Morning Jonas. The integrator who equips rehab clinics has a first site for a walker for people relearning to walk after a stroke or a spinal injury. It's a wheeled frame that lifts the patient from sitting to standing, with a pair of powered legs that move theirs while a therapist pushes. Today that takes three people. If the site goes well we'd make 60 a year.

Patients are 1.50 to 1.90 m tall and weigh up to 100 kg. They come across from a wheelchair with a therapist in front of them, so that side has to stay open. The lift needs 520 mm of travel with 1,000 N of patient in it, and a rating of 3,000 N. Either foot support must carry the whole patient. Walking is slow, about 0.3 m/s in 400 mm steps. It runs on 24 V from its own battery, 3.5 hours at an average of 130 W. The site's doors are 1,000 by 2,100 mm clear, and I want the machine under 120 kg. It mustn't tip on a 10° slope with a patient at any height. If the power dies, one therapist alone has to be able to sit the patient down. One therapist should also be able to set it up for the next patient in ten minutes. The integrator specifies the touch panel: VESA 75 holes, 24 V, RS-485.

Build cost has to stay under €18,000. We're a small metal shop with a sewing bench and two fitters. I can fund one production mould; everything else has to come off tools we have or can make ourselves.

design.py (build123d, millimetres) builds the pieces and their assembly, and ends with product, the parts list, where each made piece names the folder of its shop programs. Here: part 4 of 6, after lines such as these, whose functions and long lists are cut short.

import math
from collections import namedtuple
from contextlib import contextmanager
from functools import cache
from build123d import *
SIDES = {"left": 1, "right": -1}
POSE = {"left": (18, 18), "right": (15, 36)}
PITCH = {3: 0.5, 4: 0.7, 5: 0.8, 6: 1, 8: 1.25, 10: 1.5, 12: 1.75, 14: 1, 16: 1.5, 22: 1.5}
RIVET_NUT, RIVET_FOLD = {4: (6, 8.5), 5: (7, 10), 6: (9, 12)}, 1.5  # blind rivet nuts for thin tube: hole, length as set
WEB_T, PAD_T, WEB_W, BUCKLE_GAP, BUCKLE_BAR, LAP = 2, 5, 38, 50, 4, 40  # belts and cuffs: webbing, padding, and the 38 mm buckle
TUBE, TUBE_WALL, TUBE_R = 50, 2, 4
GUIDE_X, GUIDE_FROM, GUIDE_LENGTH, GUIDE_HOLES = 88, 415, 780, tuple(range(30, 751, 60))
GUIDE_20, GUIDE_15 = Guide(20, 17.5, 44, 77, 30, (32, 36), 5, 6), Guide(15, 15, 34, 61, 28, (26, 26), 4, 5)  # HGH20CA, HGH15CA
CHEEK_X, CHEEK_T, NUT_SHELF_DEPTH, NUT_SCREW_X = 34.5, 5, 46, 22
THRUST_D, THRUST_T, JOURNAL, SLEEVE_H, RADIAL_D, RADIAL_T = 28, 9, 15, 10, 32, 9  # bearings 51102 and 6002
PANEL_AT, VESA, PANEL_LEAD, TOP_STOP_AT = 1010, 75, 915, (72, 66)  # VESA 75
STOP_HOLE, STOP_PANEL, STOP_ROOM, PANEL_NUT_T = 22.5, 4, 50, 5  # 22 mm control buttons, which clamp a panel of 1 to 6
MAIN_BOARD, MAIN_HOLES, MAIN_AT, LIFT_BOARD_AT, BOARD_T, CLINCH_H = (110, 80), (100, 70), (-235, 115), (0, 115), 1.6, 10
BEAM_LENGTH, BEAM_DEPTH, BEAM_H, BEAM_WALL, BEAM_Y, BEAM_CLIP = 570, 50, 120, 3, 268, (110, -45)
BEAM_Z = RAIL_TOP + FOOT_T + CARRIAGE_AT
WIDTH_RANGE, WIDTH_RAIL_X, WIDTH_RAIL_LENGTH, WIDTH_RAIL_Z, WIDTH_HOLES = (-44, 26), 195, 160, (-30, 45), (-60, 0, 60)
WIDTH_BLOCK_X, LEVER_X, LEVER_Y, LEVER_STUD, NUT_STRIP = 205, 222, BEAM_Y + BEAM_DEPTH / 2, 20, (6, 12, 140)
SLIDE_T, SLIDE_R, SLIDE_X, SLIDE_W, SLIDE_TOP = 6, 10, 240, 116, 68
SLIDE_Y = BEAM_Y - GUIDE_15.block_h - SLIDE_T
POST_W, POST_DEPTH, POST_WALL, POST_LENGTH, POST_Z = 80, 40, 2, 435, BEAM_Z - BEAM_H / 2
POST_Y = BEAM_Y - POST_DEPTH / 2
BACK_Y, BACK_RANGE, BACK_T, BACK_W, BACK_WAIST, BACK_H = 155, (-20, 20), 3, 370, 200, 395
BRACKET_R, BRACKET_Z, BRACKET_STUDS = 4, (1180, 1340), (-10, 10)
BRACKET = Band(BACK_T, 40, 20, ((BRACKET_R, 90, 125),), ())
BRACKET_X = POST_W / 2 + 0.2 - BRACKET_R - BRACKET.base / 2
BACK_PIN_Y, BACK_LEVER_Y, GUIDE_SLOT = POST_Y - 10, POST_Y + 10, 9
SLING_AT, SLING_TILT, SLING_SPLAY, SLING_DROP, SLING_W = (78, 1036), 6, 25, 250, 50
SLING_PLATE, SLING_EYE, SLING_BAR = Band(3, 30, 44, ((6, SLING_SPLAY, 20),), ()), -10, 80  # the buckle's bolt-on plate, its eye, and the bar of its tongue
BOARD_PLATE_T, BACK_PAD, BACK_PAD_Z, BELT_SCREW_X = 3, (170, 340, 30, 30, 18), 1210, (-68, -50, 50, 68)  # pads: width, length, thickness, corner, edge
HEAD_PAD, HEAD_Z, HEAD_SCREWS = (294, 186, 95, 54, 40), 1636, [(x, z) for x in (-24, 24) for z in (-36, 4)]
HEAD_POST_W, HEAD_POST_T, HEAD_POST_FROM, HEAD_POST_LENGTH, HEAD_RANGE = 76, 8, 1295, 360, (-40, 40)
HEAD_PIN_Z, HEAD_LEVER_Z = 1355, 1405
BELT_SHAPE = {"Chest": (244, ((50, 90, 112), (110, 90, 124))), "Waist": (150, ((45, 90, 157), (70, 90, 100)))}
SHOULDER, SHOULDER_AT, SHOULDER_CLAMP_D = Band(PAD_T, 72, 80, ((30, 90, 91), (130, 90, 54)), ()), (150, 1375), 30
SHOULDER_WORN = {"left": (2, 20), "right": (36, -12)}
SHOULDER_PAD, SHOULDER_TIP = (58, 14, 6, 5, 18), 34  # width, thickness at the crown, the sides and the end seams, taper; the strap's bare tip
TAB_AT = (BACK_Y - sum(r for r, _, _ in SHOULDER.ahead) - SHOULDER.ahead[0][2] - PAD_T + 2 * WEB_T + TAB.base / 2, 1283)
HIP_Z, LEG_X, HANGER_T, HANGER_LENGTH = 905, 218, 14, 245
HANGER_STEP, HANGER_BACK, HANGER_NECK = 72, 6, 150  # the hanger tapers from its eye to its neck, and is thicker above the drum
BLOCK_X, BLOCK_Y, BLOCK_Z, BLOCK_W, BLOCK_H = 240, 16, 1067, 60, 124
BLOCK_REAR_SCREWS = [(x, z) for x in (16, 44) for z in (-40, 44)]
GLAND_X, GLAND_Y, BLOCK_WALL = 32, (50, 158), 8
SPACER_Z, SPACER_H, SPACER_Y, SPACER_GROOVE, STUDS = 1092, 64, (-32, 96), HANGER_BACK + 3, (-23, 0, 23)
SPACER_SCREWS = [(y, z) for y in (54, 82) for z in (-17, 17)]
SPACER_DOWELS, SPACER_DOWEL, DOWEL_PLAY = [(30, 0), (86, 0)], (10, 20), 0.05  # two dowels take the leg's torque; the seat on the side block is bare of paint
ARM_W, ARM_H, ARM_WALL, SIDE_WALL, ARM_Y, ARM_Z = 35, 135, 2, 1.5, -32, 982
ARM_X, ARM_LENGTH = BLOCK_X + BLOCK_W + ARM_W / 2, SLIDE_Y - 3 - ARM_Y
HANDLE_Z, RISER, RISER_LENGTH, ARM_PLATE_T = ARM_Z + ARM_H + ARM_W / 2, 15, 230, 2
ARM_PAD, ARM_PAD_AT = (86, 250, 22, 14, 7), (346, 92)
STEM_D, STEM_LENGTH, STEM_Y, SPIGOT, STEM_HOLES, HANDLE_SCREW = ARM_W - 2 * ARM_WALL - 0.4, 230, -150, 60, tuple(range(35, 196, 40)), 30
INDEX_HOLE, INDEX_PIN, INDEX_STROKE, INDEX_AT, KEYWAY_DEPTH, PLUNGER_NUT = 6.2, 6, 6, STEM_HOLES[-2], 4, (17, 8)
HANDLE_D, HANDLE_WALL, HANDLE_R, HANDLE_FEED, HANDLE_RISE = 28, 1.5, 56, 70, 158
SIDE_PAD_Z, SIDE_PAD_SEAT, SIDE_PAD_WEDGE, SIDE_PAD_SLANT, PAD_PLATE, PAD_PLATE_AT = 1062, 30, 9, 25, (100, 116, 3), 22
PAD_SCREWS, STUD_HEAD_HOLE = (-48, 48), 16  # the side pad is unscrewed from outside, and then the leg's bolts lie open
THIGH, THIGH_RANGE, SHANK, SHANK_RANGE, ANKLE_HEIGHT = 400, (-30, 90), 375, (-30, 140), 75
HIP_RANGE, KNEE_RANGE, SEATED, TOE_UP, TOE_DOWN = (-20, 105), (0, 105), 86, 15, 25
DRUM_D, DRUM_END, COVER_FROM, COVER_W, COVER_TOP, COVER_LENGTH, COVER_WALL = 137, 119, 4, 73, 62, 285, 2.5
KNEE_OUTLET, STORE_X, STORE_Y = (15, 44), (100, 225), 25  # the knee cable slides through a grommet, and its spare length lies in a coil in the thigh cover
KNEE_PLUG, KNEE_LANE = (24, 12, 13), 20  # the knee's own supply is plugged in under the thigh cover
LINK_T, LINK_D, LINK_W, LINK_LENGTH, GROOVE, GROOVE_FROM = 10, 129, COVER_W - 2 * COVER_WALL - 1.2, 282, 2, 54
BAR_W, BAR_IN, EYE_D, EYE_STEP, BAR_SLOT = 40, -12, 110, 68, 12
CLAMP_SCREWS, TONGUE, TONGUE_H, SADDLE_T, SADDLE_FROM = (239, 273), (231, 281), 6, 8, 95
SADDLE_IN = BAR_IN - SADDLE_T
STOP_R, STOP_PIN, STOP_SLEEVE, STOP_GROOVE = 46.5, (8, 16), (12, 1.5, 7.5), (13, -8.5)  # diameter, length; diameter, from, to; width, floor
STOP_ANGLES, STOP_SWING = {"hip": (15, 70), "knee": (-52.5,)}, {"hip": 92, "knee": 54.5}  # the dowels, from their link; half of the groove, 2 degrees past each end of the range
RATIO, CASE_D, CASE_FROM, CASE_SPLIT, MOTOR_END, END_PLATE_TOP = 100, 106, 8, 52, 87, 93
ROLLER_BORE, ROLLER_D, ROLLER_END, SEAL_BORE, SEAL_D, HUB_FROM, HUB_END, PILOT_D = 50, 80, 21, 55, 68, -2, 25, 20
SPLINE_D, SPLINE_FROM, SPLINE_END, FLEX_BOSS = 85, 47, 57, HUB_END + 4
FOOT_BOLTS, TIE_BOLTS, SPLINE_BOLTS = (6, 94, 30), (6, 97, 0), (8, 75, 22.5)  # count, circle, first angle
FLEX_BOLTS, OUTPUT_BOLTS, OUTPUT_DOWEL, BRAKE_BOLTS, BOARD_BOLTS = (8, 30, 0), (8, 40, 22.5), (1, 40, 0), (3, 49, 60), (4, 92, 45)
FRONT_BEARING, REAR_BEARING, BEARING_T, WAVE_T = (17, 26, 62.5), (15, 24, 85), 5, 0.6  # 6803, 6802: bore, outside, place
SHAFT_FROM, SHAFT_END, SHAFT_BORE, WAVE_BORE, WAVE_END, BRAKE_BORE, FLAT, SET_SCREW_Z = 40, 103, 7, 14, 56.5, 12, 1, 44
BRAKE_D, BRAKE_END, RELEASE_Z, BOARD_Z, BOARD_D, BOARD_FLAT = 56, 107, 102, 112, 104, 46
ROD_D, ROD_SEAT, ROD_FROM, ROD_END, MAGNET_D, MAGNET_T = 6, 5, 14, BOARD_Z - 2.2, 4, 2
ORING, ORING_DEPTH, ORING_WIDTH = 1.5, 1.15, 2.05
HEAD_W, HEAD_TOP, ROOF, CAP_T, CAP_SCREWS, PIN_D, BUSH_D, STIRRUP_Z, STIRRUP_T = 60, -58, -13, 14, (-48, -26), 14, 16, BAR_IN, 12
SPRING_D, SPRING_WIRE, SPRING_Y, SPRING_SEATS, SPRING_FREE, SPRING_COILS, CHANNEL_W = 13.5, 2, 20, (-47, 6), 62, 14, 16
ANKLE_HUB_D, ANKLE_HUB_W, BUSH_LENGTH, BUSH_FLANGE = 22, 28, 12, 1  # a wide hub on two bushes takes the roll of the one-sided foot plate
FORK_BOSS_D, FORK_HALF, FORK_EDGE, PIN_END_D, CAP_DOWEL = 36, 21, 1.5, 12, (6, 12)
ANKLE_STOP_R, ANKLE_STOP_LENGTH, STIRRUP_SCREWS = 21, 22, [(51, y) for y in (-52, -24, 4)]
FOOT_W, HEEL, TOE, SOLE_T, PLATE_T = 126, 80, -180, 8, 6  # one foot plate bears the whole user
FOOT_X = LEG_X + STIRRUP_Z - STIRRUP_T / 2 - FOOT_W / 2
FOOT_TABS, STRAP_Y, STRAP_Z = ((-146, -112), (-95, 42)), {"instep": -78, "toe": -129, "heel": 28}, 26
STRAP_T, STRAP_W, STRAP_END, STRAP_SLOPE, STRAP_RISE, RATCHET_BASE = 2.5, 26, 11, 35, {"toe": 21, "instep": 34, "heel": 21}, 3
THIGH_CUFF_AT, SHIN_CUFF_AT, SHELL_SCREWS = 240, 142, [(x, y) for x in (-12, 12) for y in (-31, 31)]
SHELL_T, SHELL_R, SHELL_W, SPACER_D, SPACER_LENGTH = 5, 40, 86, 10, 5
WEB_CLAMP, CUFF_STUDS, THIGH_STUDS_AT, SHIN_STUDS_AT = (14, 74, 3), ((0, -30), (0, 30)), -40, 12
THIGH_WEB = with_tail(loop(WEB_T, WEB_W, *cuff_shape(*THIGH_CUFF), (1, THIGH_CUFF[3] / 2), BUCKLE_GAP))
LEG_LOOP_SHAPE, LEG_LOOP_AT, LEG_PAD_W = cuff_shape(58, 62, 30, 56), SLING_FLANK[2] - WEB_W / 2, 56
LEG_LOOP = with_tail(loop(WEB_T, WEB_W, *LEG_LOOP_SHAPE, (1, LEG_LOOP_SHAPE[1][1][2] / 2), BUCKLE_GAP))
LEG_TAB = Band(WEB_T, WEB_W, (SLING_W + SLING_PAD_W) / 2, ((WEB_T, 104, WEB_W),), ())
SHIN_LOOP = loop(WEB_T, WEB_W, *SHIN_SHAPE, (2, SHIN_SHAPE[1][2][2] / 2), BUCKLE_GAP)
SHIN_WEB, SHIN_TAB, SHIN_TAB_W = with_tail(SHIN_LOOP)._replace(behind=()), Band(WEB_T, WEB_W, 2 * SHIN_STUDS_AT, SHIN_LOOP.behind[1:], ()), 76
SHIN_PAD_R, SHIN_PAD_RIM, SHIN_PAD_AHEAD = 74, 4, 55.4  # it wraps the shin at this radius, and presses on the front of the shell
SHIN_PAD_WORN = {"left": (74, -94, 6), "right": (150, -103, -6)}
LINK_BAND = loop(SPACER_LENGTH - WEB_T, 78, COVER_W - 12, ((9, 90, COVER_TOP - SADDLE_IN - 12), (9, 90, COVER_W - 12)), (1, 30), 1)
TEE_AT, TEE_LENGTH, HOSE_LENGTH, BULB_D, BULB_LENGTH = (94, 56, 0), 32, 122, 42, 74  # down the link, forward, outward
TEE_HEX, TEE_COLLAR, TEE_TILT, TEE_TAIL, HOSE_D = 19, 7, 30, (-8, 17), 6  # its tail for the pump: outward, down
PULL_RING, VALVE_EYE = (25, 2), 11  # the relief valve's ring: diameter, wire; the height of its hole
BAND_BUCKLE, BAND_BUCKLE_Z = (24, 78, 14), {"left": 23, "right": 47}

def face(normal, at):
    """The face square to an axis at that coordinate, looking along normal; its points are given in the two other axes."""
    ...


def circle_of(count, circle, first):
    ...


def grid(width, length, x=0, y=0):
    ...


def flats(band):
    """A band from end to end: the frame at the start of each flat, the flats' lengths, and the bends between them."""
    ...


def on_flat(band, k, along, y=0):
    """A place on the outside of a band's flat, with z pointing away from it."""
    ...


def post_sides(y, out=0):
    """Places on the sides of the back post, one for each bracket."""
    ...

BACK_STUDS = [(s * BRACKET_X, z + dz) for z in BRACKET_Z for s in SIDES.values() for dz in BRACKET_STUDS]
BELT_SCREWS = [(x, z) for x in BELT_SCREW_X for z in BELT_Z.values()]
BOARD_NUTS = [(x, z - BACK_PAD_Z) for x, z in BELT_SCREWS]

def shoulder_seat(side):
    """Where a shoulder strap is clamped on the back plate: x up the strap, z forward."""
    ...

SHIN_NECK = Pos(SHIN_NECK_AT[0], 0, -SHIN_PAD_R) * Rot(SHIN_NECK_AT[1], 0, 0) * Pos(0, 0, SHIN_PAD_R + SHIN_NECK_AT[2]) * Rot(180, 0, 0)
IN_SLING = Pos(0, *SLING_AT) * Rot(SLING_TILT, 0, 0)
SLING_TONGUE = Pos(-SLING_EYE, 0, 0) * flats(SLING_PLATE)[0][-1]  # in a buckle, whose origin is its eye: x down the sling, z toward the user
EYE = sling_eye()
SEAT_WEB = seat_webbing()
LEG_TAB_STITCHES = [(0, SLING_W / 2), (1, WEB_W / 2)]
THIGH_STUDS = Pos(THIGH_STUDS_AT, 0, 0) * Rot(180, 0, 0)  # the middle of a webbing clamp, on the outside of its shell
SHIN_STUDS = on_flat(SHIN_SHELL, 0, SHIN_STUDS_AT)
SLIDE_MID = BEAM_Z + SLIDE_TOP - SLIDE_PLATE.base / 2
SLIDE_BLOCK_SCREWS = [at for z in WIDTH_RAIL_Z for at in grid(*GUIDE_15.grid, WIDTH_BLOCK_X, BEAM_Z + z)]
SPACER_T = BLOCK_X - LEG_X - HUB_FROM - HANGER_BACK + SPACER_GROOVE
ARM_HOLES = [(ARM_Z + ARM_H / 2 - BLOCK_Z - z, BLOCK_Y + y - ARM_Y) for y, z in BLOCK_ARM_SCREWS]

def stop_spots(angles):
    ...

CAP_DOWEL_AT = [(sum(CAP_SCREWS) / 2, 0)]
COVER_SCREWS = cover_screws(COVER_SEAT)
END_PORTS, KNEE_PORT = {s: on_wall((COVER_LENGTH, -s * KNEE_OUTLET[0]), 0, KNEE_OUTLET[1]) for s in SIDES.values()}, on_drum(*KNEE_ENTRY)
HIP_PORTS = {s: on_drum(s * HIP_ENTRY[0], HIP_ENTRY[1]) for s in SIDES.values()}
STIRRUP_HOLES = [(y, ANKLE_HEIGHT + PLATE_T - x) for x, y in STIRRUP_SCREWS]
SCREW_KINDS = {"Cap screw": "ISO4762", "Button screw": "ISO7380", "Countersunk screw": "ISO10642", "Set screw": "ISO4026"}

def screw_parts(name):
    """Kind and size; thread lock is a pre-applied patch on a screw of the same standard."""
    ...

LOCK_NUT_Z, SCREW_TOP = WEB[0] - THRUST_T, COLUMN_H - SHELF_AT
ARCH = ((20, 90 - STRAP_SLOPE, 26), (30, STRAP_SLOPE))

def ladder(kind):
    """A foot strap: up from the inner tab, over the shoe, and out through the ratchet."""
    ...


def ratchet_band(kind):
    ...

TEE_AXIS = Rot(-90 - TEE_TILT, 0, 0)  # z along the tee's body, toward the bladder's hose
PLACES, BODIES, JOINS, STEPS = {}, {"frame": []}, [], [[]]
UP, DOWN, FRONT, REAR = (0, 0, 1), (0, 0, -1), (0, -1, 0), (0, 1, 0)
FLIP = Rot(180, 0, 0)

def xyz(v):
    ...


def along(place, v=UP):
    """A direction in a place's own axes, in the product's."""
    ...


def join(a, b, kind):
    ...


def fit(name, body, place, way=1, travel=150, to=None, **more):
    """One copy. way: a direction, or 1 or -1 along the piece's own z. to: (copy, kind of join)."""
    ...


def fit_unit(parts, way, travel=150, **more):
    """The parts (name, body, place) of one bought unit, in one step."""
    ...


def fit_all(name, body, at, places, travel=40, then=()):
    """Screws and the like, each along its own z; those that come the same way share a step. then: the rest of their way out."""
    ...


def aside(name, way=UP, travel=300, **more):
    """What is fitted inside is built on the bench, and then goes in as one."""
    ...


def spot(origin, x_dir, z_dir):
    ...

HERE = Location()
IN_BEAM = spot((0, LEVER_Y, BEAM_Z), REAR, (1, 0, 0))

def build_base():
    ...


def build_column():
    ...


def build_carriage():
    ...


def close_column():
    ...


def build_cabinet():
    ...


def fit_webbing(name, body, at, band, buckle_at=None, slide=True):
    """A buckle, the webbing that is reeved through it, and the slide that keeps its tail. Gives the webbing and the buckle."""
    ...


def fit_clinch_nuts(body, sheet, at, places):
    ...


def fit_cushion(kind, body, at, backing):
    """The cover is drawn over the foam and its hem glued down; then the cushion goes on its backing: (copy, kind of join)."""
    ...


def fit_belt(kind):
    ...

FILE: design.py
def build_harness():
    plate_at = Pos(0, BACK_Y + BACK_T, POST_Z) * Rot(90, 0, 0)
    board_at = Pos(0, BACK_Y - WEB_T - PAD_T, BACK_PAD_Z) * Rot(90, 0, 0)
    with aside("backrest", UP, 700):
        plate = fit("Back plate", "backrest", plate_at)
        for side in SIDES:
            fit_clinch_nuts("backrest", plate, shoulder_seat(side), face("-z", -BACK_T)([(0, 0)]))
        for place in face("+y", BACK_Y)(BACK_STUDS):
            fit("Clinch stud", "backrest", place, FRONT, 30, to=(plate, "press"))
        for z in BRACKET_Z:
            for s in SIDES.values():
                fit("Back bracket", "backrest", spot((s * BRACKET_X, BACK_Y + BACK_T, z), (s, 0, 0), REAR))
        fit_all("Lock nut M4", "backrest", HERE, face("+y", BACK_Y + 2 * BACK_T)(BACK_STUDS))
        with aside("waist belt", FRONT):
            fit_belt("Waist")
        with aside("chest harness", FRONT):  # sewn on the bench, and comes off as one for washing
            belt = fit_belt("Chest")
            for side, s in SIDES.items():
                flank = spot((s * (BELT_SHAPE["Chest"][0] / 2 + BELT_SHAPE["Chest"][1][0][0] - WEB_T), *TAB_AT), FRONT, (s, 0, 0))
                tab = fit("Shoulder tab", "backrest", flank, to=(belt, "sew"))
                fit("Ladder lock", "backrest", flank * Pos(10, 0, WEB_T), to=(tab, "sew"))  # the tab is reeved through it and can be shortened; it is drawn as one length
                strap_at = shoulder_seat(side) * Pos(-SHOULDER_WORN[side][1], 0, 0)
                strap = fit("Shoulder strap", "backrest", strap_at, UP, to=(tab, "sew"))
                pad_at = strap_at * on_flat(SHOULDER, -1, SHOULDER.ahead[-1][2] - SHOULDER_TIP) * Rot(0, -90, 0)
                fit_cushion("Shoulder", "backrest", pad_at, (strap, "sew"))
        for side, s in SIDES.items():
            fit("Strap clamp", "backrest", shoulder_seat(side) * Pos(0, 0, SHOULDER.t), path=[[0, -30, 0], [s * 200, 0, 0]])
            fit("Thread lock button screw M5x14", "backrest", shoulder_seat(side) * Pos(0, 0, SHOULDER.t + BACK_T), travel=40)
        with aside("back board", path=[[0, -40, 0], [0, 0, -500]]):
            board = fit("Back board", "backrest", board_at)
            fit_clinch_nuts("backrest", board, board_at, face("+z", BOARD_PLATE_T)(BOARD_NUTS))
            fit_cushion("Back", "backrest", board_at * Pos(0, 0, BOARD_PLATE_T), (board, "glue"))
        fit_all("Thread lock button screw M5x16", "backrest", HERE, face("+y", BACK_Y + BACK_T)(BELT_SCREWS))
    on_post = Pos(0, POST_Y, POST_Z)
    fit_all("Thread lock cap screw M5x12", "carriage", on_post, post_sides(BACK_PIN_Y))
    for place in post_sides(BACK_LEVER_Y, BRACKET_X + BRACKET.base / 2 + BRACKET_R + BACK_T - POST_W / 2):
        fit("Clamp lever", "carriage", on_post * spot(place.position, DOWN, along(place)), travel=60)
    post_at = Pos(0, BEAM_Y + HEAD_POST_T, HEAD_POST_FROM) * Rot(90, 0, 0)
    head_at = Pos(0, BEAM_Y, HEAD_Z) * Rot(90, 0, 0)
    fit("Thread lock cap screw M5x12", "carriage", Pos(0, BEAM_Y, HEAD_PIN_Z) * Rot(-90, 0, 0))
    with aside("headrest", path=[[0, 20, 0], [0, 0, 500]]):
        fit("Head post", "headrest", post_at)
        board = fit("Head board", "headrest", head_at)
        fit_clinch_nuts("headrest", board, head_at, face("+z", BOARD_PLATE_T)(HEAD_SCREWS))
        fit_all("Thread lock button screw M5x14", "headrest", head_at, face("-z", -HEAD_POST_T)(HEAD_SCREWS))
        fit_cushion("Head", "headrest", head_at * Pos(0, 0, BOARD_PLATE_T), (board, "glue"))
    fit("Clamp lever", "carriage", Pos(0, BEAM_Y + HEAD_POST_T, HEAD_LEVER_Z) * Rot(-90, 0, 0), travel=60)


def build_sling():
    """Sewn on the bench, with the buckles' tongues in its eyes, in bonded polyester thread of 130 N: each eye has 120 stitches."""
    at = IN_SLING * Pos(0, 0, -SLING_DROP)
    webbing = fit("Seat webbing", "left pelvis", at, in_place="threaded")
    fit("Seat pad", "left pelvis", at * Pos(0, 0, WEB_T), travel=60, to=(webbing, "sew"))
    for k, (side, s) in enumerate(SIDES.items(), 1):
        body, eye_at = f"{side} pelvis", PLACES["Sling buckle"][k - 1] * SLING_TONGUE * Pos(SLING_BAR + EYE.base / 2, 0, BUCKLE_BAR + WEB_T) * Rot(0, 180, 0)
        eye = fit("Sling eye", body, eye_at, in_place="threaded", to=(webbing, "sew"))  # sewn shut round the tongue's bar
        flank = at * Rot(0, 0, 90 - 90 * s) * flats(SEAT_WEB)[0][-2] * Pos(LEG_LOOP_AT, 0, 0) * Rot(0, 0, -90 * s)
        tab_at = flank * Pos((LEG_TAB.base - SLING_W) / 2, 0, -2 * WEB_T)
        tab = fit("Leg tab", body, tab_at, -1, 60, to=(eye, "sew"))
        loop_at = tab_at * on_flat(LEG_TAB, *LEG_TAB_STITCHES[1]) * Rot(0, 0, 90 * s)
        strap, _ = fit_webbing("Leg loop", body, loop_at, LEG_LOOP, slide=False)
        join(strap, tab, "sew")
        fit("Leg pad", body, loop_at * Pos(0, 0, WEB_T), in_place="wound", to=(strap, "sew"))


def build_pelvis_side(side, s):
    body, out, inward = f"{side} pelvis", (s, 0, 0), (-s, 0, 0)
    outward = lambda x, y, z: spot((s * x, y, z), REAR, out)
    for z in WIDTH_RAIL_Z:
        on_beam = lambda x: spot((s * x, BEAM_Y, BEAM_Z + z), UP, FRONT)
        fit("Nut strip", "carriage", IN_BEAM * Pos(BEAM_WALL + (NUT_STRIP[0] - BEAM_DEPTH) / 2, z, s * WIDTH_RAIL_X), s, 200)
        _, slider = fit_unit([("Width rail", "carriage", on_beam(WIDTH_RAIL_X)), ("Width block", body, on_beam(WIDTH_BLOCK_X))], FRONT)
        for y in WIDTH_HOLES:
            fit("Cap screw M4x20", "carriage", on_beam(WIDTH_RAIL_X) * Pos(0, y, GUIDE_15.h - 5.3), travel=40, **({} if y else {"aside": {slider: [s * 35, 0, 0]}}))
    fit("Beam cap", "carriage", IN_BEAM * Rot(90 - 90 * s, 0, 0) * Pos(0, 0, BEAM_LENGTH / 2), to=("Pelvis beam-1", "press"))
    block_at = outward(BLOCK_X, BLOCK_Y, BLOCK_Z)
    with aside(f"{side} side block", FRONT):
        side_block = fit(f"Side block {side}", body, block_at)
        fit(f"Slide plate {side}", body, spot((s * SLIDE_X, SLIDE_Y, SLIDE_MID), DOWN, REAR))
        fit_all("Thread lock cap screw M8x20", body, HERE, face("+y", SLIDE_Y + SLIDE_T)([(s * (BLOCK_X + x), BLOCK_Z + z) for x, z in BLOCK_REAR_SCREWS]))
        fit_all("Cable gland", body, HERE, face("-z", BLOCK_Z - BLOCK_H / 2)([(s * (BLOCK_X + GLAND_X), BLOCK_Y + y) for y in GLAND_Y]))
        fit("Blanking plug", body, Pos(s * (BLOCK_X + GLAND_X), BLOCK_Y + GLAND_Y[0], BLOCK_Z + BLOCK_H / 2))
        spacer_at = outward(BLOCK_X - SPACER_T, 0, SPACER_Z)
        for place in face("-z", SPACER_T + SPACER_DOWEL[1] / 2)(SPACER_DOWELS):
            fit("Block dowel", body, spacer_at * place, to=(side_block, "press"))
        fit("Hanger block", body, spacer_at, inward)
        fit_all("Thread lock cap screw M8x30", body, spacer_at, face("-z", 9)(SPACER_SCREWS))
    fit_all("Thread lock cap screw M4x10", body, HERE, face("-y", SLIDE_Y)([(s * x, z) for x, z in SLIDE_BLOCK_SCREWS]))  # class 12.9, as the rails' maker asks
    fit("Clamp lever", "carriage", Pos(s * LEVER_X, LEVER_Y, POST_Z - SLIDE_T) * FLIP * Rot(0, 0, -90))
    arm_at, tube_at = (spot((s * ARM_X, ARM_Y, z), out, REAR) for z in (ARM_Z + ARM_H / 2, HANDLE_Z))
    plate_at = Pos(s * ARM_PAD_AT[0], ARM_PAD_AT[1], HANDLE_Z + ARM_W / 2 + RISER)
    plunger_at = outward(ARM_X + ARM_W / 2 + PLUNGER_NUT[1], STEM_Y + INDEX_AT, HANDLE_Z)
    with aside(f"{side} armrest", out):
        arm = fit(f"Side arm {side}", body, arm_at)
        tube = fit("Arm tube", body, tube_at, UP, to=(arm, "weld"))
        fit("Plunger nut", body, plunger_at * Pos(0, 0, -PLUNGER_NUT[1]), to=(tube, "weld"))
        riser_at = spot((s * ARM_X, ARM_PAD_AT[1], HANDLE_Z + (ARM_W + RISER) / 2), out, REAR)
        riser = fit("Arm riser", body, riser_at, UP, to=(tube, "weld"))
        plate = fit("Arm plate", body, plate_at, to=(riser, "weld"))
        fit_cushion("Arm", body, plate_at * Pos(0, 0, ARM_PLATE_T), (plate, "glue"))
        for end in (FLIP, Pos(0, 0, ARM_LENGTH)):
            fit("Arm cap", body, arm_at * end, to=(arm, "press"))
        for end in (HERE, FLIP):
            fit("Riser cap", body, riser_at * end * Pos(0, 0, RISER_LENGTH / 2), to=(riser, "press"))
        fit("Arm tube cap", body, tube_at * Pos(0, 0, ARM_LENGTH), to=(tube, "press"))
    holes = [(s * y, z) for y, z in ARM_HOLES]
    fit_all("Thread lock cap screw M6x12", body, arm_at, face("+x", SIDE_WALL - ARM_W / 2)(holes), 60)
    for place in face("+x", ARM_W / 2)(holes):
        fit("Arm plug", body, arm_at * place, to=(arm, "snap"))
    stem_at, slide = Pos(s * ARM_X, STEM_Y, HANDLE_Z), f"{side} handle"
    with aside(slide, FRONT):
        fit("Handle stem", slide, stem_at * spot((0, 0, 0), inward, REAR))
        handle = fit("Handle", slide, stem_at, FRONT)
        for k in (-1, 1):
            fit("Thread lock button screw M6x10", slide, stem_at * spot((k * HANDLE_D / 2, -HANDLE_SCREW, 0), REAR, (k, 0, 0)))
        fit("Grip", slide, stem_at * Pos(0, -HANDLE_FEED - HANDLE_R, HANDLE_R + HANDLE_RISE), to=(handle, "press"))
    fit_unit([("Plunger body", body, plunger_at), ("Plunger pin", f"{side} plunger", plunger_at)], out)


Leg = namedtuple("Leg", "hanger thigh knee shank ankle foot")


def leg_frames(side):
    s, (hip, knee) = SIDES[side], POSE[side]
    hanger = spot((s * LEG_X, 0, HIP_Z), DOWN, (s, 0, 0))
    thigh = hanger * Rot(0, 0, -s * hip)
    shank = thigh * Pos(THIGH, 0, 0) * Rot(0, 0, s * knee)
    ankle = shank * Pos(SHANK, 0, 0)
    foot = Pos(s * FOOT_X, ankle.position.Y, ankle.position.Z) * Rot(knee - hip - TOE_UP, 0, 0) * Pos(0, 0, -ANKLE_HEIGHT - PLATE_T)
    return Leg(hanger, thigh, thigh * Pos(THIGH, 0, 0), shank, ankle, foot)


LEGS = {side: leg_frames(side) for side in SIDES}
DRIVES = {}  # joint: stator, rotor, wave generator, flexspline

def build_link(side, kind, at, link, output, upper):
    """A link plate with its drive. The housing rides on the link; hub and flexspline stay with the link above, whose frame is output."""
    name, stops = f"{side} {kind}", [SIDES[side] * a for a in STOP_ANGLES[kind]]
    out, rotor = along(at), f"{name} rotor"
    ball_bearing = lambda kind, bearing, way: fit_unit([(f"{kind} bearing {ring} ring", body, at * Pos(0, 0, bearing[2])) for ring, body in (("outer", link), ("inner", rotor))], along(at, way))
    fit("Gear housing", link, at)
    fit_unit([("Output bearing outer ring", link, at), ("Output bearing inner ring", upper, output)], along(at, DOWN))
    hub = fit("Output hub", upper, output)
    fit("O-ring 80", link, at * Pos(0, 0, CASE_FROM + ORING_DEPTH / 2), -1)
    plate = fit("Link plate", link, at, -1)
    fit_all("Thread lock countersunk screw M5x16", link, at, face("-z", 0)(circle_of(*FOOT_BOLTS)))
    fit("Lip seal", link, at, -1, to=(plate, "press"))
    fit("Clamp ring", upper, output, -1)
    fit("Dowel 4x10", upper, output * Pos(*circle_of(*OUTPUT_DOWEL)[0], HUB_FROM + 5) * FLIP, to=(hub, "press"))
    for place in face("-z", 0)(stop_spots(stops)):
        fit("Stop sleeve", link, at * place, to=(fit("Stop pin", link, at * place, to=(plate, "press")), "glue"))
    flexspline = fit("Flexspline", upper, output)
    fit_all("Thread lock cap screw M6x16", upper, output, face("+z", FLEX_BOSS)(circle_of(*FLEX_BOLTS)))
    fit("Circular spline", link, at)
    fit_all("Cap screw M4x16", link, at, face("+z", SPLINE_END)(circle_of(*SPLINE_BOLTS)))
    fit("O-ring 85", link, at * Pos(0, 0, CASE_SPLIT + ORING_DEPTH / 2))
    with aside(f"{name} motor", out, 150):
        stator = fit(MOTORS[kind][0], link, at, to=(fit("Motor housing", link, at), "glue"))
        with aside(f"{name} rotor", out, 150):
            shaft = fit("Rotor shaft", rotor, at)
            magnets = fit(MOTORS[kind][1], rotor, at, to=(shaft, "glue"))
            join(ball_bearing("Front", FRONT_BEARING, DOWN)[1], shaft, "press")
            join(ball_bearing("Rear", REAR_BEARING, UP)[1], shaft, "press")
        fit("Wave spring", link, at * Pos(0, 0, REAR_BEARING[2] + BEARING_T))
        fit("End plate", link, at)
        fit_unit([("Brake", link, at), ("Brake disc", rotor, at)], out)
        fit_all("Cap screw M3x16", link, at, face("+z", BRAKE_END - 3.2)(circle_of(*BRAKE_BOLTS)))
        generator = fit("Wave generator", rotor, at, -1)
        fit_all("Thread lock set screw M4x6", rotor, at, face("+x", WAVE_BORE / 2 - FLAT + 6)([(0, SET_SCREW_Z)]))
    fit_all("Cap screw M4x50", link, at, face("+z", END_PLATE_TOP)(circle_of(*TIE_BOLTS)), 60)
    rod = fit("Sensor rod", upper, output, to=(hub, "glue"))
    fit("Sensor magnet", upper, output * Pos(0, 0, ROD_END - MAGNET_T), to=(rod, "glue"))
    fit_all("Board standoff", link, at, face("+z", END_PLATE_TOP)(circle_of(*BOARD_BOLTS)))
    fit("Driver board", link, at * Pos(0, 0, BOARD_Z + BOARD_T) * FLIP, -1)
    fit_all("Button screw M3x8", link, at, face("+z", BOARD_Z + BOARD_T)(circle_of(*BOARD_BOLTS)))
    DRIVES[name] = stator, magnets, generator, flexspline
    return plate


def build_foot(side, s, leg):
    bar, foot = f"{side} shank bar", f"{side} foot"
    at, stirrup_at = leg.ankle, leg.ankle * Rot(0, 0, -s * TOE_UP) * Pos(0, 0, STIRRUP_Z) * Rot(90 - 90 * s, 0, 0)
    shank_bar = fit("Shank bar", bar, at)
    fit("Ankle stop dowel", bar, at * Pos(ANKLE_STOP_R, 0, STIRRUP_Z + ANKLE_STOP_LENGTH / 2) * FLIP, to=(shank_bar, "press"))
    for x, y in CAP_DOWEL_AT:
        fit("Cap dowel", bar, at * Pos(x, y, STIRRUP_Z + CAP_DOWEL[1] / 2) * FLIP, to=(shank_bar, "press"))
    fit("Ankle pin", bar, at * Pos(0, 0, STIRRUP_Z), -1, to=(shank_bar, "press"))
    with aside(f"{side} stirrup", along(at, DOWN), 100):
        stirrup = fit("Stirrup", foot, stirrup_at)
        for turn in (HERE, FLIP):
            fit("Ankle bush", foot, stirrup_at * turn * Pos(0, 0, ANKLE_HUB_W / 2), to=(stirrup, "press"))
    fit("Toe spring", bar, at * Pos(SPRING_SEATS[0], s * SPRING_Y, STIRRUP_Z) * Rot(0, 90, 0), along(at, DOWN))
    fit("Ankle cap", bar, at, -1)
    fit_all("Thread lock cap screw M5x20", bar, at, face("-z", BAR_IN - CAP_T + 5.5)([(x, 0) for x in CAP_SCREWS]))
    plate = fit("Foot plate", foot, leg.foot, along(leg.foot, DOWN))
    fit_all("Thread lock button screw M8x16", foot, leg.foot, face("-x" if s > 0 else "+x", s * (FOOT_W / 2 - PLATE_T))(STIRRUP_HOLES))
    fit("Sole", foot, leg.foot * Pos(0, 0, -SOLE_T), -1, to=(plate, "glue"))
    for kind, y in STRAP_Y.items():
        size, arch = "Instep" if kind == "instep" else "Short", leg.foot * spot((0, y, STRAP_Z), (s, 0, 0), REAR if kind == "heel" else UP)
        on_tab = lambda band, k: arch * spot((k * (FOOT_W / 2 + STRAP_T), 0, band.base / 2 - STRAP_END), UP, (-k, 0, 0))
        anchor = on_tab(ratchet_band(kind), 1)
        fit_unit([(f"{size} ratchet strap", foot, anchor), ("Ratchet", foot, anchor * on_flat(ratchet_band(kind), -1, ARCH[0][2] / 2)), (f"{size} strap", foot, on_tab(ladder(kind), -1))],
                 UP, path=[along(arch, (0, 0, 30)), along(leg.foot, (0, math.copysign(200, y), 0))])
        for k in (-1, 1):
            fit("Button screw M4x16", foot, arch * spot((k * (FOOT_W / 2 - PLATE_T), 0, 0), REAR, (-k, 0, 0)), path=[along(arch, (-k * 30, 0, 0)), along(leg.foot, (0, -300, 0))])
            fit("Lock nut M4", foot, arch * spot((k * (FOOT_W / 2 + STRAP_T), 0, 0), REAR, (k, 0, 0)), travel=15)


def fit_saddle(link, at):
    saddle = fit("Saddle", link, at, -1)
    fit_all("Cap screw M6x25", link, at, face("+z", LINK_T)([(x, 0) for x in CLAMP_SCREWS]))
    return saddle


def fit_cover(name, link, at, entry, grommets=(), plugs=()):
    with aside(f"{link} cover", along(at), 150):
        cover = fit(name, link, at)
        for piece, places in (("Cable bush", [entry]), ("Knee grommet", grommets), ("Drum plug", plugs)):
            for place in places:
                fit(piece, link, at * place, travel=20, to=(cover, "snap"))
    fit_all("Button screw M3x8", link, at, COVER_SCREWS)
    return fit("Link band", link, at * spot((SHIN_CUFF_AT, 0, SADDLE_IN - LINK_BAND.t), (0, 1, 0), UP), in_place="wound", to=(cover, "tie"))  # wrapped on and shut with hook-and-loop tape


def fit_webbing_clamp(link, studs):
    fit_all("Thread lock countersunk screw M4x14", link, studs, face("-z", -SHELL_T)(CUFF_STUDS), 20)
    fit("Webbing clamp", link, studs * Pos(0, 0, WEB_T), travel=20)
    fit_all("Dome nut M4", link, studs, face("+z", WEB_T + WEB_CLAMP[2])(CUFF_STUDS), 20)


@contextmanager
def cuff_on(link, at):
    """A cuff is built on the bench, and screwed to the saddle over its spacers. at: the shell's back, with x to the rear and z toward the limb."""
    fit_all("Cuff spacer", link, at, face("+z", -SPACER_LENGTH)(SHELL_SCREWS))
    with aside(f"{link} cuff", along(at), 100):
        yield
    fit_all("Thread lock countersunk screw M5x16", link, at, face("+z", SHELL_T)(SHELL_SCREWS))


def fit_thigh_cuff(link, at):
    with cuff_on(link, at):
        webbing, _ = fit_webbing("Thigh webbing", link, at * Pos(0, 0, -WEB_T), THIGH_WEB)
        shell = fit("Thigh shell", link, at, along(at, REAR))
        fit_webbing_clamp(link, at * THIGH_STUDS)
    pad = fit("Thigh pad", link, at * Pos(-SHELL_T / 2, 0, SHELL_T), in_place="wound", to=(webbing, "sew"))  # wrapped in with the webbing
    join(pad, shell, "glue")  # hook-and-loop tape, which only keeps the padding in place


def shin_pad_frame(side):
    """The tip of the pad's neck, in the shank's frame."""
    s, (down, outward, askew) = SIDES[side], SHIN_PAD_WORN[side]
    return spot((down, -s * SHIN_PAD_AHEAD, outward), (-s, 0, 0), (0, -s, 0)) * Rot(0, 0, -askew) * SHIN_NECK


def fit_shin_cuff(link, at, pad_at):
    with cuff_on(link, at):
        _, buckle = fit_webbing("Shin strap", link, at * Pos(0, 0, -WEB_T), SHIN_WEB, on_flat(SHIN_LOOP, 0, -BUCKLE_GAP / 2))
        fit("Shin tab", link, at * SHIN_STUDS * Pos(0, 0, WEB_T) * Rot(0, 180, 0), in_place="threaded", to=(buckle, "sew"))
        shell = fit("Shin shell", link, at, along(at, REAR))
        fit_webbing_clamp(link, at * SHIN_STUDS)
    pad = fit("Shin pad", link, pad_at, in_place="wound", to=(shell, "glue"))  # on hook-and-loop tape, which only keeps the padding in place
    fit("Air bladder", link, pad_at, in_place="threaded", to=(pad, "sew"))  # sewn in flat between the pad's two panels


def cuff_frame(at, s, x):
    return at * spot((x, 0, SADDLE_IN - SPACER_LENGTH), (0, s, 0), DOWN)


def tee_frame(side):
    """In the shank's frame."""
    return spot((TEE_AT[0], -SIDES[side] * TEE_AT[1], TEE_AT[2]), (0, 1, 0), (1, 0, 0))


def build_leg(side, s):
    leg, out, inward = LEGS[side], (s, 0, 0), (-s, 0, 0)
    pelvis, thigh, bar, shank = (f"{side} {part}" for part in ("pelvis", "thigh", "thigh bar", "shank"))
    output_screws = face("-z", HUB_FROM - 4.5)(circle_of(*OUTPUT_BOLTS))
    with aside(f"{side} leg", path=[[-s * (SPACER_GROOVE + 2), 0, 0], [0, -700, 0]]):
        plate = build_link(side, "hip", leg.thigh, thigh, leg.hanger, pelvis)
        fit("Hanger", pelvis, leg.hanger, -1)
        fit_all("Thread lock cap screw M5x12", pelvis, leg.hanger, output_screws)
        with aside(f"{side} lower leg", inward):
            build_link(side, "knee", leg.shank, shank, leg.knee, bar)
            fit("Thigh bar", bar, leg.knee, -1)
            fit_all("Thread lock cap screw M5x12", bar, leg.knee, output_screws)
            with aside(f"{side} foot", inward):
                build_foot(side, s, leg)
            fit_saddle(shank, leg.shank)
        fit_saddle(thigh, leg.thigh)
        fit("Cable clip", thigh, leg.thigh * spot((STORE_X[0] + 40, -s * KNEE_LANE, LINK_T), (0, 1, 0), UP), to=(plate, "glue"))
        fit("Knee plug", thigh, leg.thigh * Pos(STORE_X[0], -s * KNEE_LANE, LINK_T), to=(plate, "glue"))
        fit_cover("Thigh cover", thigh, leg.thigh, HIP_PORTS[s], [END_PORTS[s]], [HIP_PORTS[-s], END_PORTS[-s]])
        band = fit_cover("Shank cover", shank, leg.shank, KNEE_PORT)
        fit_thigh_cuff(thigh, cuff_frame(leg.thigh, s, THIGH_CUFF_AT))
        fit_shin_cuff(shank, cuff_frame(leg.shank, s, SHIN_CUFF_AT), leg.shank * shin_pad_frame(side))
        for place in (spot((SHIN_CUFF_AT, -s * (COVER_W / 2 + LINK_BAND.t), BAND_BUCKLE_Z[side]), UP, (0, -s, 0)), spot((SHIN_CUFF_AT, 0, COVER_TOP + LINK_BAND.t), (0, 1, 0), UP)):
            fit("Band slider", shank, leg.shank * place, to=(band, "sew"))
        tee_at, forward = leg.shank * tee_frame(side), along(leg.shank, (0, -s, 0))
        plug = fit("Tee plug", shank, tee_at * spot((s * TEE_HEX / 2, 0, 0), UP, (s, 0, 0)), forward, to=(band, "sew"))
        tee = fit("Hose tee", shank, tee_at, forward, to=(plug, "press"))
        valve_at = tee_at * TEE_AXIS * spot((-s * TEE_HEX / 2, 0, 0), (0, s, 0), (-s, 0, 0))
        relief, _ = fit_unit([("Relief valve", shank, valve_at), ("Pull ring", shank, valve_at * Pos(0, PULL_RING[0] / 2, VALVE_EYE))], forward)
        join(relief, tee, "press")
        hose_at = tee_at * Pos(0, *TEE_TAIL) * Rot(0, 0, 90 - 90 * s)
        with aside(f"{side} pump", path=[along(hose_at, (0, 0, 12)), along(hose_at, (-150, 0, 0))]):
            hose = fit("Pump hose", shank, hose_at, to=(tee, "press"))
            valve = fit("Pump valve", shank, hose_at * Pos(0, 0, HOSE_LENGTH) * Rot(0, 0, 90 + 90 * s), to=(hose, "press"))
            fit("Pump bulb", shank, hose_at * Pos(0, 0, HOSE_LENGTH + 18), to=(valve, "press"))
    inner = LEG_X + HUB_FROM - HANGER_T
    hanger_at, plate_at = (spot((s * x, 0, SPACER_Z), REAR, out) for x in (inner, inner - PAD_PLATE[2] / 2))
    fit_all("Button screw M8x60", pelvis, hanger_at, face("-z", 0)([(0, y) for y in STUDS]), 70)
    fit_all("Lock nut M8", pelvis, hanger_at, face("+z", BLOCK_X - inner)([(0, y) for y in STUDS]), 30)
    buckle_at = IN_SLING * spot((s * BLOCK_X, 0, 0), DOWN, inward)
    fit("Sling buckle", pelvis, buckle_at)
    fit("Thread lock button screw M8x16", pelvis, buckle_at * Pos(0, 0, SLING_PLATE.t))
    with aside(f"{side} side pad", path=[[-s * 10, 0, 0], [0, -400, 0]]):
        plate = fit("Pad plate", pelvis, plate_at)
        fit_clinch_nuts(pelvis, plate, plate_at, face("-z", -PAD_PLATE[2] / 2)([(0, y) for y in PAD_SCREWS]))
        slant = Vector(DOWN).rotate(Axis.X, -SIDE_PAD_SLANT)
        fit_cushion("Side", pelvis, spot((s * (inner - PAD_PLATE[2]), 0, SIDE_PAD_Z), slant, inward), (plate, "glue"))
    fit_all("Thread lock button screw M5x30", pelvis, hanger_at, face("+z", HANGER_T + HANGER_BACK)([(0, y) for y in PAD_SCREWS]), 35, then=[[0, -100, 0]])


def build():
    build_base()
    build_column()
    build_carriage()
    build_cabinet()
    close_column()
    for side, s in SIDES.items():
        build_pelvis_side(side, s)
        build_leg(side, s)
    build_harness()
    build_sling()


def copies(name, piece):
    return [place * piece for place in PLACES[name]]


STEEL, STRONG_STEEL, FABRIC = "mild steel S235", "structural steel S355", "fabric"
ALU, HARD_ALU, SHEET_ALU, PROFILE_ALU = "aluminium 6061-T6", "aluminium 7075-T6", "aluminium 5052-H32", "aluminium 6063-T6"
WHITE, BLACK, CLOTH, WEBBING, PADDING = "#f2f2f2 paint", "#1a1a1c anodised", "#26262a fabric", "#151517 fabric", "#222327 fabric"
USER_WEIGHT, LIFT_FORCE = 1000, 3000
# The gear passes on three quarters of the motor's torque. The knee has the same gear, and a motor of the same size with a faster winding
HIP_RATING, KNEE_RATING = {"rated": 75, "peak": 115, "speed": 150}, {"rated": 48, "peak": 90, "speed": 180}
LEG_PAYLOAD = 6.5  # at the foot: gives the 55 N m that the user's 16 kg leg, held out straight, puts on the hip
CASTER = "twin-wheel castor 100 with pedal brake, M12 stem, 110 kg"
RAIL_20, RAIL_15 = "profile rail size 20, HGR20T with HGH20CA blocks", "profile rail size 15, HGR15R with HGH15CA block"
LEAD_SCREW = "lead screw Tr20x4 with machined ends, bronze flange nut and safety nut"
LIFT_MOTOR = "brushless motor 24 V 300 W with Hall encoder, spring-applied brake 0.4 N m and 7:1 planetary stage, 6 N m at 430 rpm"
JOINT_MOTOR = "frameless brushless motor 88 x 10, 24 V 260 W, 1 N m, with Hall sensors"
# 15 A per N m: 3440 rpm unloaded at 24 V. The knee's 180 degrees a second are 3000 rpm, and its 48 and 90 N m take 9.6 and 18 A
KNEE_MOTOR = "frameless brushless motor 88 x 10, 24 V 260 W, fast winding, 0.8 N m at 3100 rpm, with Hall sensors"
MOTORS = {"hip": ("Stator", "Rotor"), "knee": ("Knee stator", "Knee rotor")}
REDUCER, ROLLER_BEARING = "strain wave gear set size 25, 100:1, repeated peak torque above 115 N m", "crossed roller bearing RB5013, 50 x 80 x 13"
BRAKE = "spring-applied brake 24 V 7 W, 1.3 N m, with hand release"
PLUNGER = f"spring-loaded index plunger M10 with knob, hardened pin {INDEX_PIN}, stroke {INDEX_STROKE}"
RELIEF_VALVE = "push-in relief valve 6, 0.1 bar, with pull ring"
CONTACTOR = "DC contactor 24 V 80 A with coil suppressor and mirror contact"
STOP_BUTTON, RATCHET, PUMP = "latching emergency stop button 22 mm, two break contacts 24 V 3 A", "ratchet buckle 26 with mounting strap and ladder strap", "inflation bulb with release valve"


def made(material, finish):
    return {"material": material, "finish": finish}


def bought(name, finish, material, grams, *threads):
    return {"bought": name, "finish": finish, "material": material, "grams": grams, **({"threads": list(threads)} if threads else {})}


def thread(d, start, end, male=False, pitch=None):
    return {"male": male, "d": d, "pitch": pitch or PITCH[d], "from": list(start), "to": list(end)}


PANEL_THREAD = thread(22, (0, 0, 0), (0, 0, -12), male=True)


def block_threads(guide):
    return [thread(guide.thread, (x, y, guide.block_h), (x, y, guide.block_h - guide.depth)) for x, y in grid(*guide.grid)]


def rivet_nut(d, wall):
    tapped = thread(d, (0, 0, -wall - RIVET_FOLD), (0, 0, -RIVET_NUT[d][1]))
    return {**bought(f"knurled blind rivet nut M{d}, small head", "zinc steel", STEEL, d - 3, tapped), "set": True}


def standard_screw(name):
    kind, size = screw_parts(name)
    return {"bought": f"{SCREW_KINDS[kind]} M{size}", "finish": "blackened steel" if kind != "Button screw" or size.startswith("8x") else "stainless steel"}

def piece_list():
    pieces = {
        "Base rail": made(STEEL, WHITE),
        "Front member": made(STEEL, WHITE),
        "Rear member": made(STEEL, WHITE),
        "Caster boss": made(STEEL, WHITE),
        "Column boss": made(STEEL, WHITE),
        "Rail cap": bought("ribbed tube insert 50 x 50", "black plastic", "HDPE", 12),
        "Rail plug": bought("hole plug 8", "white plastic", "HDPE", 0.4),
        "Caster stem": bought(CASTER, "#7d8894 plastic", STEEL, 160, thread(12, (0, 0, 0), (0, 0, 22), male=True)),
        "Caster body": bought(CASTER, "white plastic", "PA6", 260),
        "Caster pedal": bought(CASTER, "#e0301e plastic", "PA6", 15),
        "Caster wheels": bought(CASTER, "white plastic", "PA6", 180),
        "Caster tyre": bought(CASTER, "#77777a plastic", "TPU", 55),
        "Column foot": made(STEEL, WHITE),
        "Column": made(STRONG_STEEL, WHITE),
        "Motor shelf": made(STEEL, WHITE),
        "Column top": made(ALU, WHITE),
        "Front cover": made(SHEET_ALU, WHITE),
        "Lower bellows": made(FABRIC, WEBBING),
        "Upper bellows": made(FABRIC, WEBBING),
        "Bellows track": made(PROFILE_ALU, BLACK),
        "Gland nut": bought("ring nut M16x1.5", "black plastic", "PA6", 1, thread(16, (0, 0, 0), (0, 0, 4))),
        "Crank": bought("hand crank with 6 mm hexagon bit, radius 100", "blackened steel", "steel C45", 90),
        "Crank clip": bought("self-adhesive spring clip 8", "black plastic", "PA6", 2),
        "Grommet": bought("open grommet 24", "black rubber", "rubber", 3),
        "Panel grommet": bought("open grommet 12", "black rubber", "rubber", 1),
        "Cable clip": bought("self-adhesive cable clip 8", "black plastic", "PA6", 1.5),
        "Lift rail": bought(RAIL_20, "steel", "bearing steel 100Cr6", 1720, *[thread(6, (0, y, 0), (0, y, 10)) for y in GUIDE_HOLES]),
        "Lift block": bought(RAIL_20, "steel", "bearing steel 100Cr6", 300, *block_threads(GUIDE_20)),
        "End switch": bought("inductive proximity switch 24 V, three-wire NPN, normally closed, 5 mm", "#d8801c plastic", "PBT-GF30", 35, *[thread(4, (0, y, 0), (0, y, 9)) for y in (-11, 11)]),
        "Touch panel": bought("7 inch touch panel 24 V 5 W, RS-485, VESA 75", "dark grey plastic", "ABS", 560, *[thread(4, (x, y, 0), (x, y, 9)) for x, y in grid(VESA, VESA)]),
        "Screw housing": made(ALU, "aluminium"),
        "Thrust sleeve": made("steel C45", "blackened steel"),
        "Thrust housing washer": bought("thrust ball bearing 51102, 15 x 28 x 9", "steel", "bearing steel 100Cr6", 11),
        "Thrust shaft washer": bought("thrust ball bearing 51102, 15 x 28 x 9", "steel", "bearing steel 100Cr6", 11),
        "Screw bearing outer ring": {"bought": "BEARING 6002"},
        "Screw bearing inner ring": {"bought": "BEARING 6002"},
        "Lift screw": bought(LEAD_SCREW, "steel", "steel C45", 1780, thread(JOURNAL, (0, 0, 51), (0, 0, LOCK_NUT_Z + 1), male=True, pitch=1)),
        "Lift nut": bought(LEAD_SCREW, "bronze", "phosphor bronze", 260, *[thread(6, (x, 0, 0), (x, 0, -10)) for x in (-NUT_SCREW_X, NUT_SCREW_X)]),
        "Bearing lock nut": bought("self-locking bearing nut M15x1", "blackened steel", "steel C45", 18, thread(JOURNAL, (0, 0, 0), (0, 0, 8), pitch=1)),
        "Coupling": bought("jaw coupling 32 x 44, clamp hubs 14 and 12, 12 N m", "aluminium", ALU, 75),
        "Lift motor": bought(LIFT_MOTOR, "black paint", STEEL, 2600),
        "Lift motor shaft": bought(LIFT_MOTOR, "steel", "steel C45", 60),
        "Lift buffer": bought("rubber buffer 20 x 30 with M6 stud", "black rubber", "rubber", 18, thread(6, (0, 0, 0), (0, 0, -9), male=True)),
        "Screw bush": bought("flanged sintered bronze bush 12 x 16 x 12", "bronze", "sintered bronze", 10),
        "Stop collar": bought(STOP_BUTTON, "#f2c21a plastic", "PA6", 25, PANEL_THREAD),
        "Stop button": bought(STOP_BUTTON, "#d8201e plastic", "PA6", 12),
        "Stop contacts": bought(STOP_BUTTON, "black plastic", "PA6", 30),
        "Panel nut": bought("ring nut M22x1.5", "black plastic", "PA6", 2, thread(22, (0, 0, 0), (0, 0, PANEL_NUT_T))),
        "Cabinet tray": made(SHEET_ALU, WHITE),
        "Cabinet lid": made(SHEET_ALU, WHITE),
        "Cabinet angle": made(STEEL, "zinc steel"),
        "Cabinet back": made(SHEET_ALU, WHITE),
        "Battery clamp": made(SHEET_ALU, "aluminium"),
        "Battery": bought("LiFePO4 battery 25.6 V 20 Ah with protection board and thermistor", "#24509a plastic", "ABS", 4400),
        "Battery pad": bought("self-adhesive rubber pad 100 x 70 x 2.5", "black rubber", "rubber", 20),
        "Contactor": bought(CONTACTOR, "black plastic", "PA6", 330),
        "Second contactor": bought(CONTACTOR, "black plastic", "PA6", 330),
        "Precharge unit": bought("precharge unit 24 V: resistor 4.7 ohm 25 W on a relay of its own, and a contactor output delayed 0.2 s", "grey plastic", "PA6", 60),
        "Backup supply": bought("backup supply 24 V 2 A: LiFePO4 battery 0.6 Ah with charger, protection board, thermistor and fuse", "#24509a plastic", "ABS", 220),
        "Release switch": bought("latching rotary switch 22 mm with guard, 24 V 5 A", "#f2c21a plastic", "PA6", 30, PANEL_THREAD),
        "Safety relay": bought("two-channel safety relay 24 V 2 W with monitored reset and feedback loop", "#f2c21a plastic", "PA6", 210),
        "Terminal block": bought("fused distribution terminal block 60 A, blade fuses 5 x 15 A and 1 x 3 A, with return and bus ways", "grey plastic", "PA6", 170),
        "Fuse holder": bought("panel fuse holder with 40 A fuse 10 x 38", "black plastic", "PA6", 40, PANEL_THREAD),
        "Charge fuse": bought("panel fuse holder with 6 A fuse 10 x 38", "black plastic", "PA6", 40, PANEL_THREAD),
        "Main switch": bought("rotary battery switch 48 V 100 A", "#d8201e plastic", "PA6", 110, PANEL_THREAD),
        "Charge socket": bought("keyed charging socket 29.2 V 7 A, with shrouded contacts and a spring cap", "black plastic", "PA6", 20, PANEL_THREAD),
        "Reset button": bought("push button 24 V 1 A", "#2458c0 plastic", "PA6", 15, PANEL_THREAD),
        "Clinch standoff": {"bought": f"STANDOFF M3x{CLINCH_H}"},
        "Clinch stud": {"bought": "STUD M4x12"},
        "Clinch nut M4": {"bought": "CLINCH M4"},
        "Clinch nut M5": {"bought": "CLINCH M5"},
        "Base rivet nut M4": rivet_nut(4, TUBE_WALL),
        "Post rivet nut M5": rivet_nut(5, POST_WALL),
        "Post rivet nut M6": rivet_nut(6, POST_WALL),
        "Beam rivet nut M6": rivet_nut(6, BEAM_WALL),
        "Main board": made("FR4", "green"),
        "Driver board": made("FR4", "green"),
        "Carriage plate": made(STRONG_STEEL, WHITE),
        "Cheek": made(STEEL, WHITE),
        "Nut shelf": made(STEEL, WHITE),
        "Shield": made(STEEL, WHITE),
        "Pelvis beam": made(STRONG_STEEL, WHITE),
        "Nut strip": made(STEEL, "zinc steel"),
        "Back post": made(STEEL, WHITE),
        "Seat webbing": made(FABRIC, WEBBING),
        "Seat pad": made(FABRIC, CLOTH),
        "Sling eye": made(FABRIC, WEBBING),
        "Leg tab": made(FABRIC, WEBBING),
        "Leg loop": made(FABRIC, WEBBING),
        "Leg pad": made(FABRIC, CLOTH),
        "Sling buckle": bought("bolt-on push-button belt buckle with sew-in tongue for 50 mm webbing, 15 kN", "blackened steel", STEEL, 150),
        "Beam cap": bought("ribbed tube insert 120 x 50", "white plastic", "HDPE", 28),
        "Post cap": bought("ribbed tube insert 80 x 40", "black plastic", "HDPE", 15),
        "Back plate": made(SHEET_ALU, BLACK),
        "Back bracket": made(SHEET_ALU, BLACK),
        "Back board": made(ALU, BLACK),
        "Back pad": made("foam", PADDING),
        "Back pad cover": made(FABRIC, PADDING),
        "Chest belt": made(FABRIC, CLOTH),
        "Chest webbing": made(FABRIC, WEBBING),
        "Belt loop": made(FABRIC, WEBBING),
        "Waist belt": made(FABRIC, CLOTH),
        "Waist webbing": made(FABRIC, WEBBING),
        "Buckle": bought("side-release buckle 38", "#34363a plastic", "acetal (POM)", 18),
        "Webbing slide": bought("three-bar webbing slide 38", "#34363a plastic", "acetal (POM)", 3),
        "Shoulder strap": made(FABRIC, CLOTH),
        "Shoulder pad": made("foam", PADDING),
        "Shoulder pad cover": made(FABRIC, CLOTH),
        "Strap clamp": made(SHEET_ALU, BLACK),
        "Shoulder tab": made(FABRIC, WEBBING),
        "Ladder lock": bought("ladder lock 25", "#34363a plastic", "acetal (POM)", 4),
        "Head post": made(ALU, BLACK),
        "Head board": made(ALU, BLACK),
        "Head pad": made("foam", PADDING),
        "Head pad cover": made(FABRIC, PADDING),
        "Clamp lever": bought(f"adjustable clamp lever M6x{LEVER_STUD}", "black plastic", "PA6-GF30", 32, thread(6, (0, 0, 0), (0, 0, -LEVER_STUD), male=True)),
        "Width rail": bought(RAIL_15, "steel", "bearing steel 100Cr6", 230),
        "Width block": bought(RAIL_15, "steel", "bearing steel 100Cr6", 180, *block_threads(GUIDE_15)),
        "Slide plate left": made(STRONG_STEEL, WHITE),
        "Slide plate right": made(STRONG_STEEL, WHITE),
        "Side block left": made(ALU, WHITE),
        "Side block right": made(ALU, WHITE),
        "Cable gland": {"bought": "GLAND M16", "finish": "black plastic"},
        "Blanking plug": bought("blanking plug M16x1.5", "black plastic", "PA6", 3, thread(16, (0, 0, 0), (0, 0, -8), male=True)),
        "Hanger block": made(ALU, BLACK),
        "Block dowel": bought(f"hardened dowel pin ISO 8734, {SPACER_DOWEL[0]} m6 x {SPACER_DOWEL[1]}", "steel", "bearing steel 100Cr6", 12),
        "Side arm left": made(STRONG_STEEL, WHITE),
        "Side arm right": made(STRONG_STEEL, WHITE),
        "Arm tube": made(STEEL, WHITE),
        "Arm riser": made(STEEL, WHITE),
        "Arm plate": made(STRONG_STEEL, WHITE),
        "Arm pad": made("foam", PADDING),
        "Arm pad cover": made(FABRIC, PADDING),
        "Arm cap": bought("ribbed tube insert 135 x 35", "white plastic", "HDPE", 24),
        "Arm tube cap": bought("ribbed tube insert 35 x 35", "white plastic", "HDPE", 6),
        "Riser cap": bought("ribbed tube insert 15 x 15", "white plastic", "HDPE", 1.5),
        "Arm plug": bought("hole plug 12", "white plastic", "HDPE", 0.7),
        "Handle stem": made(ALU, "aluminium"),
        "Plunger nut": bought("hexagon weld nut DIN 929 M10", WHITE, STEEL, 10, thread(10, (0, 0, 0), (0, 0, PLUNGER_NUT[1]))),
        "Plunger body": bought(PLUNGER, "zinc steel", STEEL, 12, thread(10, (0, 0, 0), (0, 0, -PLUNGER_NUT[1] - 1), male=True)),
        "Plunger pin": bought(PLUNGER, "black plastic", "steel C45", 14),
        "Handle": made(STEEL, WHITE),
        "Grip": bought("closed handle grip 28 x 145", "#2a2b2e rubber", "rubber", 35),
        "Pad plate": made(SHEET_ALU, BLACK),
        "Side pad": made("foam", PADDING),
        "Side pad cover": made(FABRIC, PADDING),
        "Hanger": made(HARD_ALU, BLACK),
        "Link plate": made(HARD_ALU, BLACK),
        "Thigh bar": made(HARD_ALU, BLACK),
        "Shank bar": made(HARD_ALU, BLACK),
        "Saddle": made(HARD_ALU, BLACK),
        "Thigh cover": made("ABS", "#f2f2f2 plastic"),
        "Shank cover": made("ABS", "#f2f2f2 plastic"),
        "Cable bush": bought("split snap-in strain relief bush with bend guard for 8 mm cable, hole 14.4", "black plastic", "PA6", 2),
        "Knee plug": bought("XT30 plug and socket, 15 A, in a self-adhesive holder", "#f2c21a plastic", "PA6", 4),
        "Drum plug": bought("hole plug 14.4", "white plastic", "HDPE", 1),
        "Knee grommet": bought("open grommet 14.4, bore 9", "black rubber", "rubber", 1),
        "Gear housing": made(ALU, "aluminium"),
        "Motor housing": made(ALU, "aluminium"),
        "End plate": made(ALU, "aluminium"),
        "Output hub": made(HARD_ALU, "aluminium"),
        "Clamp ring": made("alloy steel 42CrMo4", "blackened steel"),
        "Rotor shaft": made("alloy steel 42CrMo4", "steel"),
        "Sensor rod": made("brass C360", "brass"),
        "Stop pin": bought(f"hardened dowel pin ISO 8734, {STOP_PIN[0]} m6 x {STOP_PIN[1]}", "steel", "bearing steel 100Cr6", 6),
        "Stop sleeve": bought("polyurethane buffer sleeve 8 x 12 x 6", "black rubber", "rubber", 0.5),
        "Output bearing outer ring": bought(ROLLER_BEARING, "steel", "bearing steel 100Cr6", 150),
        "Output bearing inner ring": bought(ROLLER_BEARING, "steel", "bearing steel 100Cr6", 120),
        "Lip seal": bought("rotary shaft seal 55 x 68 x 7", "black rubber", "rubber NBR", 12),
        "O-ring 80": {"bought": f"ORING {ROLLER_D}x{ORING}"},
        "O-ring 85": {"bought": f"ORING {SPLINE_D}x{ORING}"},
        "Circular spline": bought(REDUCER, "steel", "ductile iron", 180),
        "Flexspline": bought(REDUCER, "steel", "alloy steel 42CrMo4", 80),
        "Wave generator": bought(REDUCER, "steel", "bearing steel 100Cr6", 160, thread(4, (13, 0, SET_SCREW_Z), (WAVE_BORE / 2, 0, SET_SCREW_Z))),
        "Stator": bought(JOINT_MOTOR, "copper", "electrical steel M270-35A", 360),
        "Rotor": bought(JOINT_MOTOR, "blackened steel", STEEL, 120),
        "Knee stator": bought(KNEE_MOTOR, "copper", "electrical steel M270-35A", 360),
        "Knee rotor": bought(KNEE_MOTOR, "blackened steel", STEEL, 120),
        "Front bearing outer ring": {"bought": "BEARING 6803"},
        "Front bearing inner ring": {"bought": "BEARING 6803"},
        "Rear bearing outer ring": {"bought": "BEARING 6802"},
        "Rear bearing inner ring": {"bought": "BEARING 6802"},
        "Wave spring": {**bought("bearing preload wave washer 24 x 20.5, free height 1.5", "blackened steel", "spring steel", 0.5), "flexible": True},
        "Brake": bought(BRAKE, "zinc steel", STEEL, 190),
        "Brake disc": bought(BRAKE, "dark grey plastic", STEEL, 15),
        "Sensor magnet": bought(f"encoder magnet {MAGNET_D} x {MAGNET_T}, NdFeB, magnetised across its diameter", "steel", STEEL, 0.2),
        "Board standoff": bought("hexagon standoff M3 x 19, male and female", "brass", "brass C360", 3.5, thread(3, (0, 0, 0), (0, 0, -5), male=True), thread(3, (0, 0, 19), (0, 0, 11))),
        "Ankle cap": made(HARD_ALU, BLACK),
        "Stirrup": made(HARD_ALU, BLACK),
        "Ankle pin": made("alloy steel 42CrMo4", "blackened steel"),
        "Ankle bush": bought("flanged steel-backed PTFE bush 14 x 16 x 12", "zinc steel", STEEL, 6),
        "Toe spring": made("spring steel", "steel"),
        "Foot plate": made(SHEET_ALU, BLACK),
        "Sole": made("rubber", "black rubber"),
        "Instep strap": bought(RATCHET, "#1e2226 plastic", "PA6", 14),
        "Short strap": bought(RATCHET, "#1e2226 plastic", "PA6", 13),
        "Instep ratchet strap": bought(RATCHET, "black plastic", "PA6", 6),
        "Short ratchet strap": bought(RATCHET, "black plastic", "PA6", 5),
        "Ratchet": bought(RATCHET, "chrome", ALU, 22),
        "Link band": made(FABRIC, CLOTH),
        "Band slider": bought("plated two-roller webbing slide 75", "chrome", "ABS", 9),
        "Thigh shell": made(SHEET_ALU, BLACK),
        "Thigh pad": made(FABRIC, CLOTH),
        "Thigh webbing": made(FABRIC, WEBBING),
        "Webbing clamp": made(SHEET_ALU, BLACK),
        "Shin shell": made(SHEET_ALU, BLACK),
        "Cuff spacer": bought("round spacer 5.3 x 10 x 5", "aluminium", ALU, 0.8),
        "Shin pad": made(FABRIC, CLOTH),
        "Shin strap": made(FABRIC, WEBBING),
        "Shin tab": made(FABRIC, WEBBING),
        "Air bladder": bought("cuff air bladder 130 x 240 with one tube", "black rubber", "rubber", 55),
        "Hose tee": bought("plated hexagon hose tee 19, three push-in ports 6 and a tail 4", "chrome", ALU, 28),
        "Relief valve": bought(RELIEF_VALVE, "chrome", "brass C360", 7),
        "Pull ring": bought(RELIEF_VALVE, "chrome", "stainless steel 304", 2),
        "Tee plug": bought("push-in blanking plug 6 with sew-on tab", "black plastic", "acetal (POM)", 3),
        "Pump hose": bought("rubber hose 4 x 7", "black rubber", "rubber", 3),
        "Pump valve": bought(PUMP, "chrome", "brass C360", 14),
        "Pump bulb": bought(PUMP, "#3c3e44 rubber", "rubber", 24),
        "Dowel 4x10": {"bought": "ISO2338 4x10"},
        "Ankle stop dowel": bought(f"hardened dowel pin ISO 8734, 6 m6 x {ANKLE_STOP_LENGTH}", "steel", "bearing steel 100Cr6", 5),
        "Cap dowel": bought(f"hardened dowel pin ISO 8734, {CAP_DOWEL[0]} m6 x {CAP_DOWEL[1]}", "steel", "bearing steel 100Cr6", 3),
        "Washer M5": {"bought": "ISO7089 M5"},
        "Lock nut M4": {"bought": "ISO10511 M4", "finish": "blackened steel"},
        "Dome nut M4": {"bought": "DIN1587 M4", "finish": "stainless steel"},
        "Lock nut M8": {"bought": "ISO7040 M8", "finish": "blackened steel"},
    }
    for name, piece in pieces.items():
        if "bought" not in piece:
            piece["folder"] = name.lower().replace(" ", "_")
    return pieces | {name: standard_screw(name) for name in PLACES if " screw M" in name}


def joint(name, kind, on, moves, at, axis, **more):
    return {"name": name, "type": kind, "on": on, "moves": moves, "at": xyz(at.position), "axis": xyz(axis), **more}
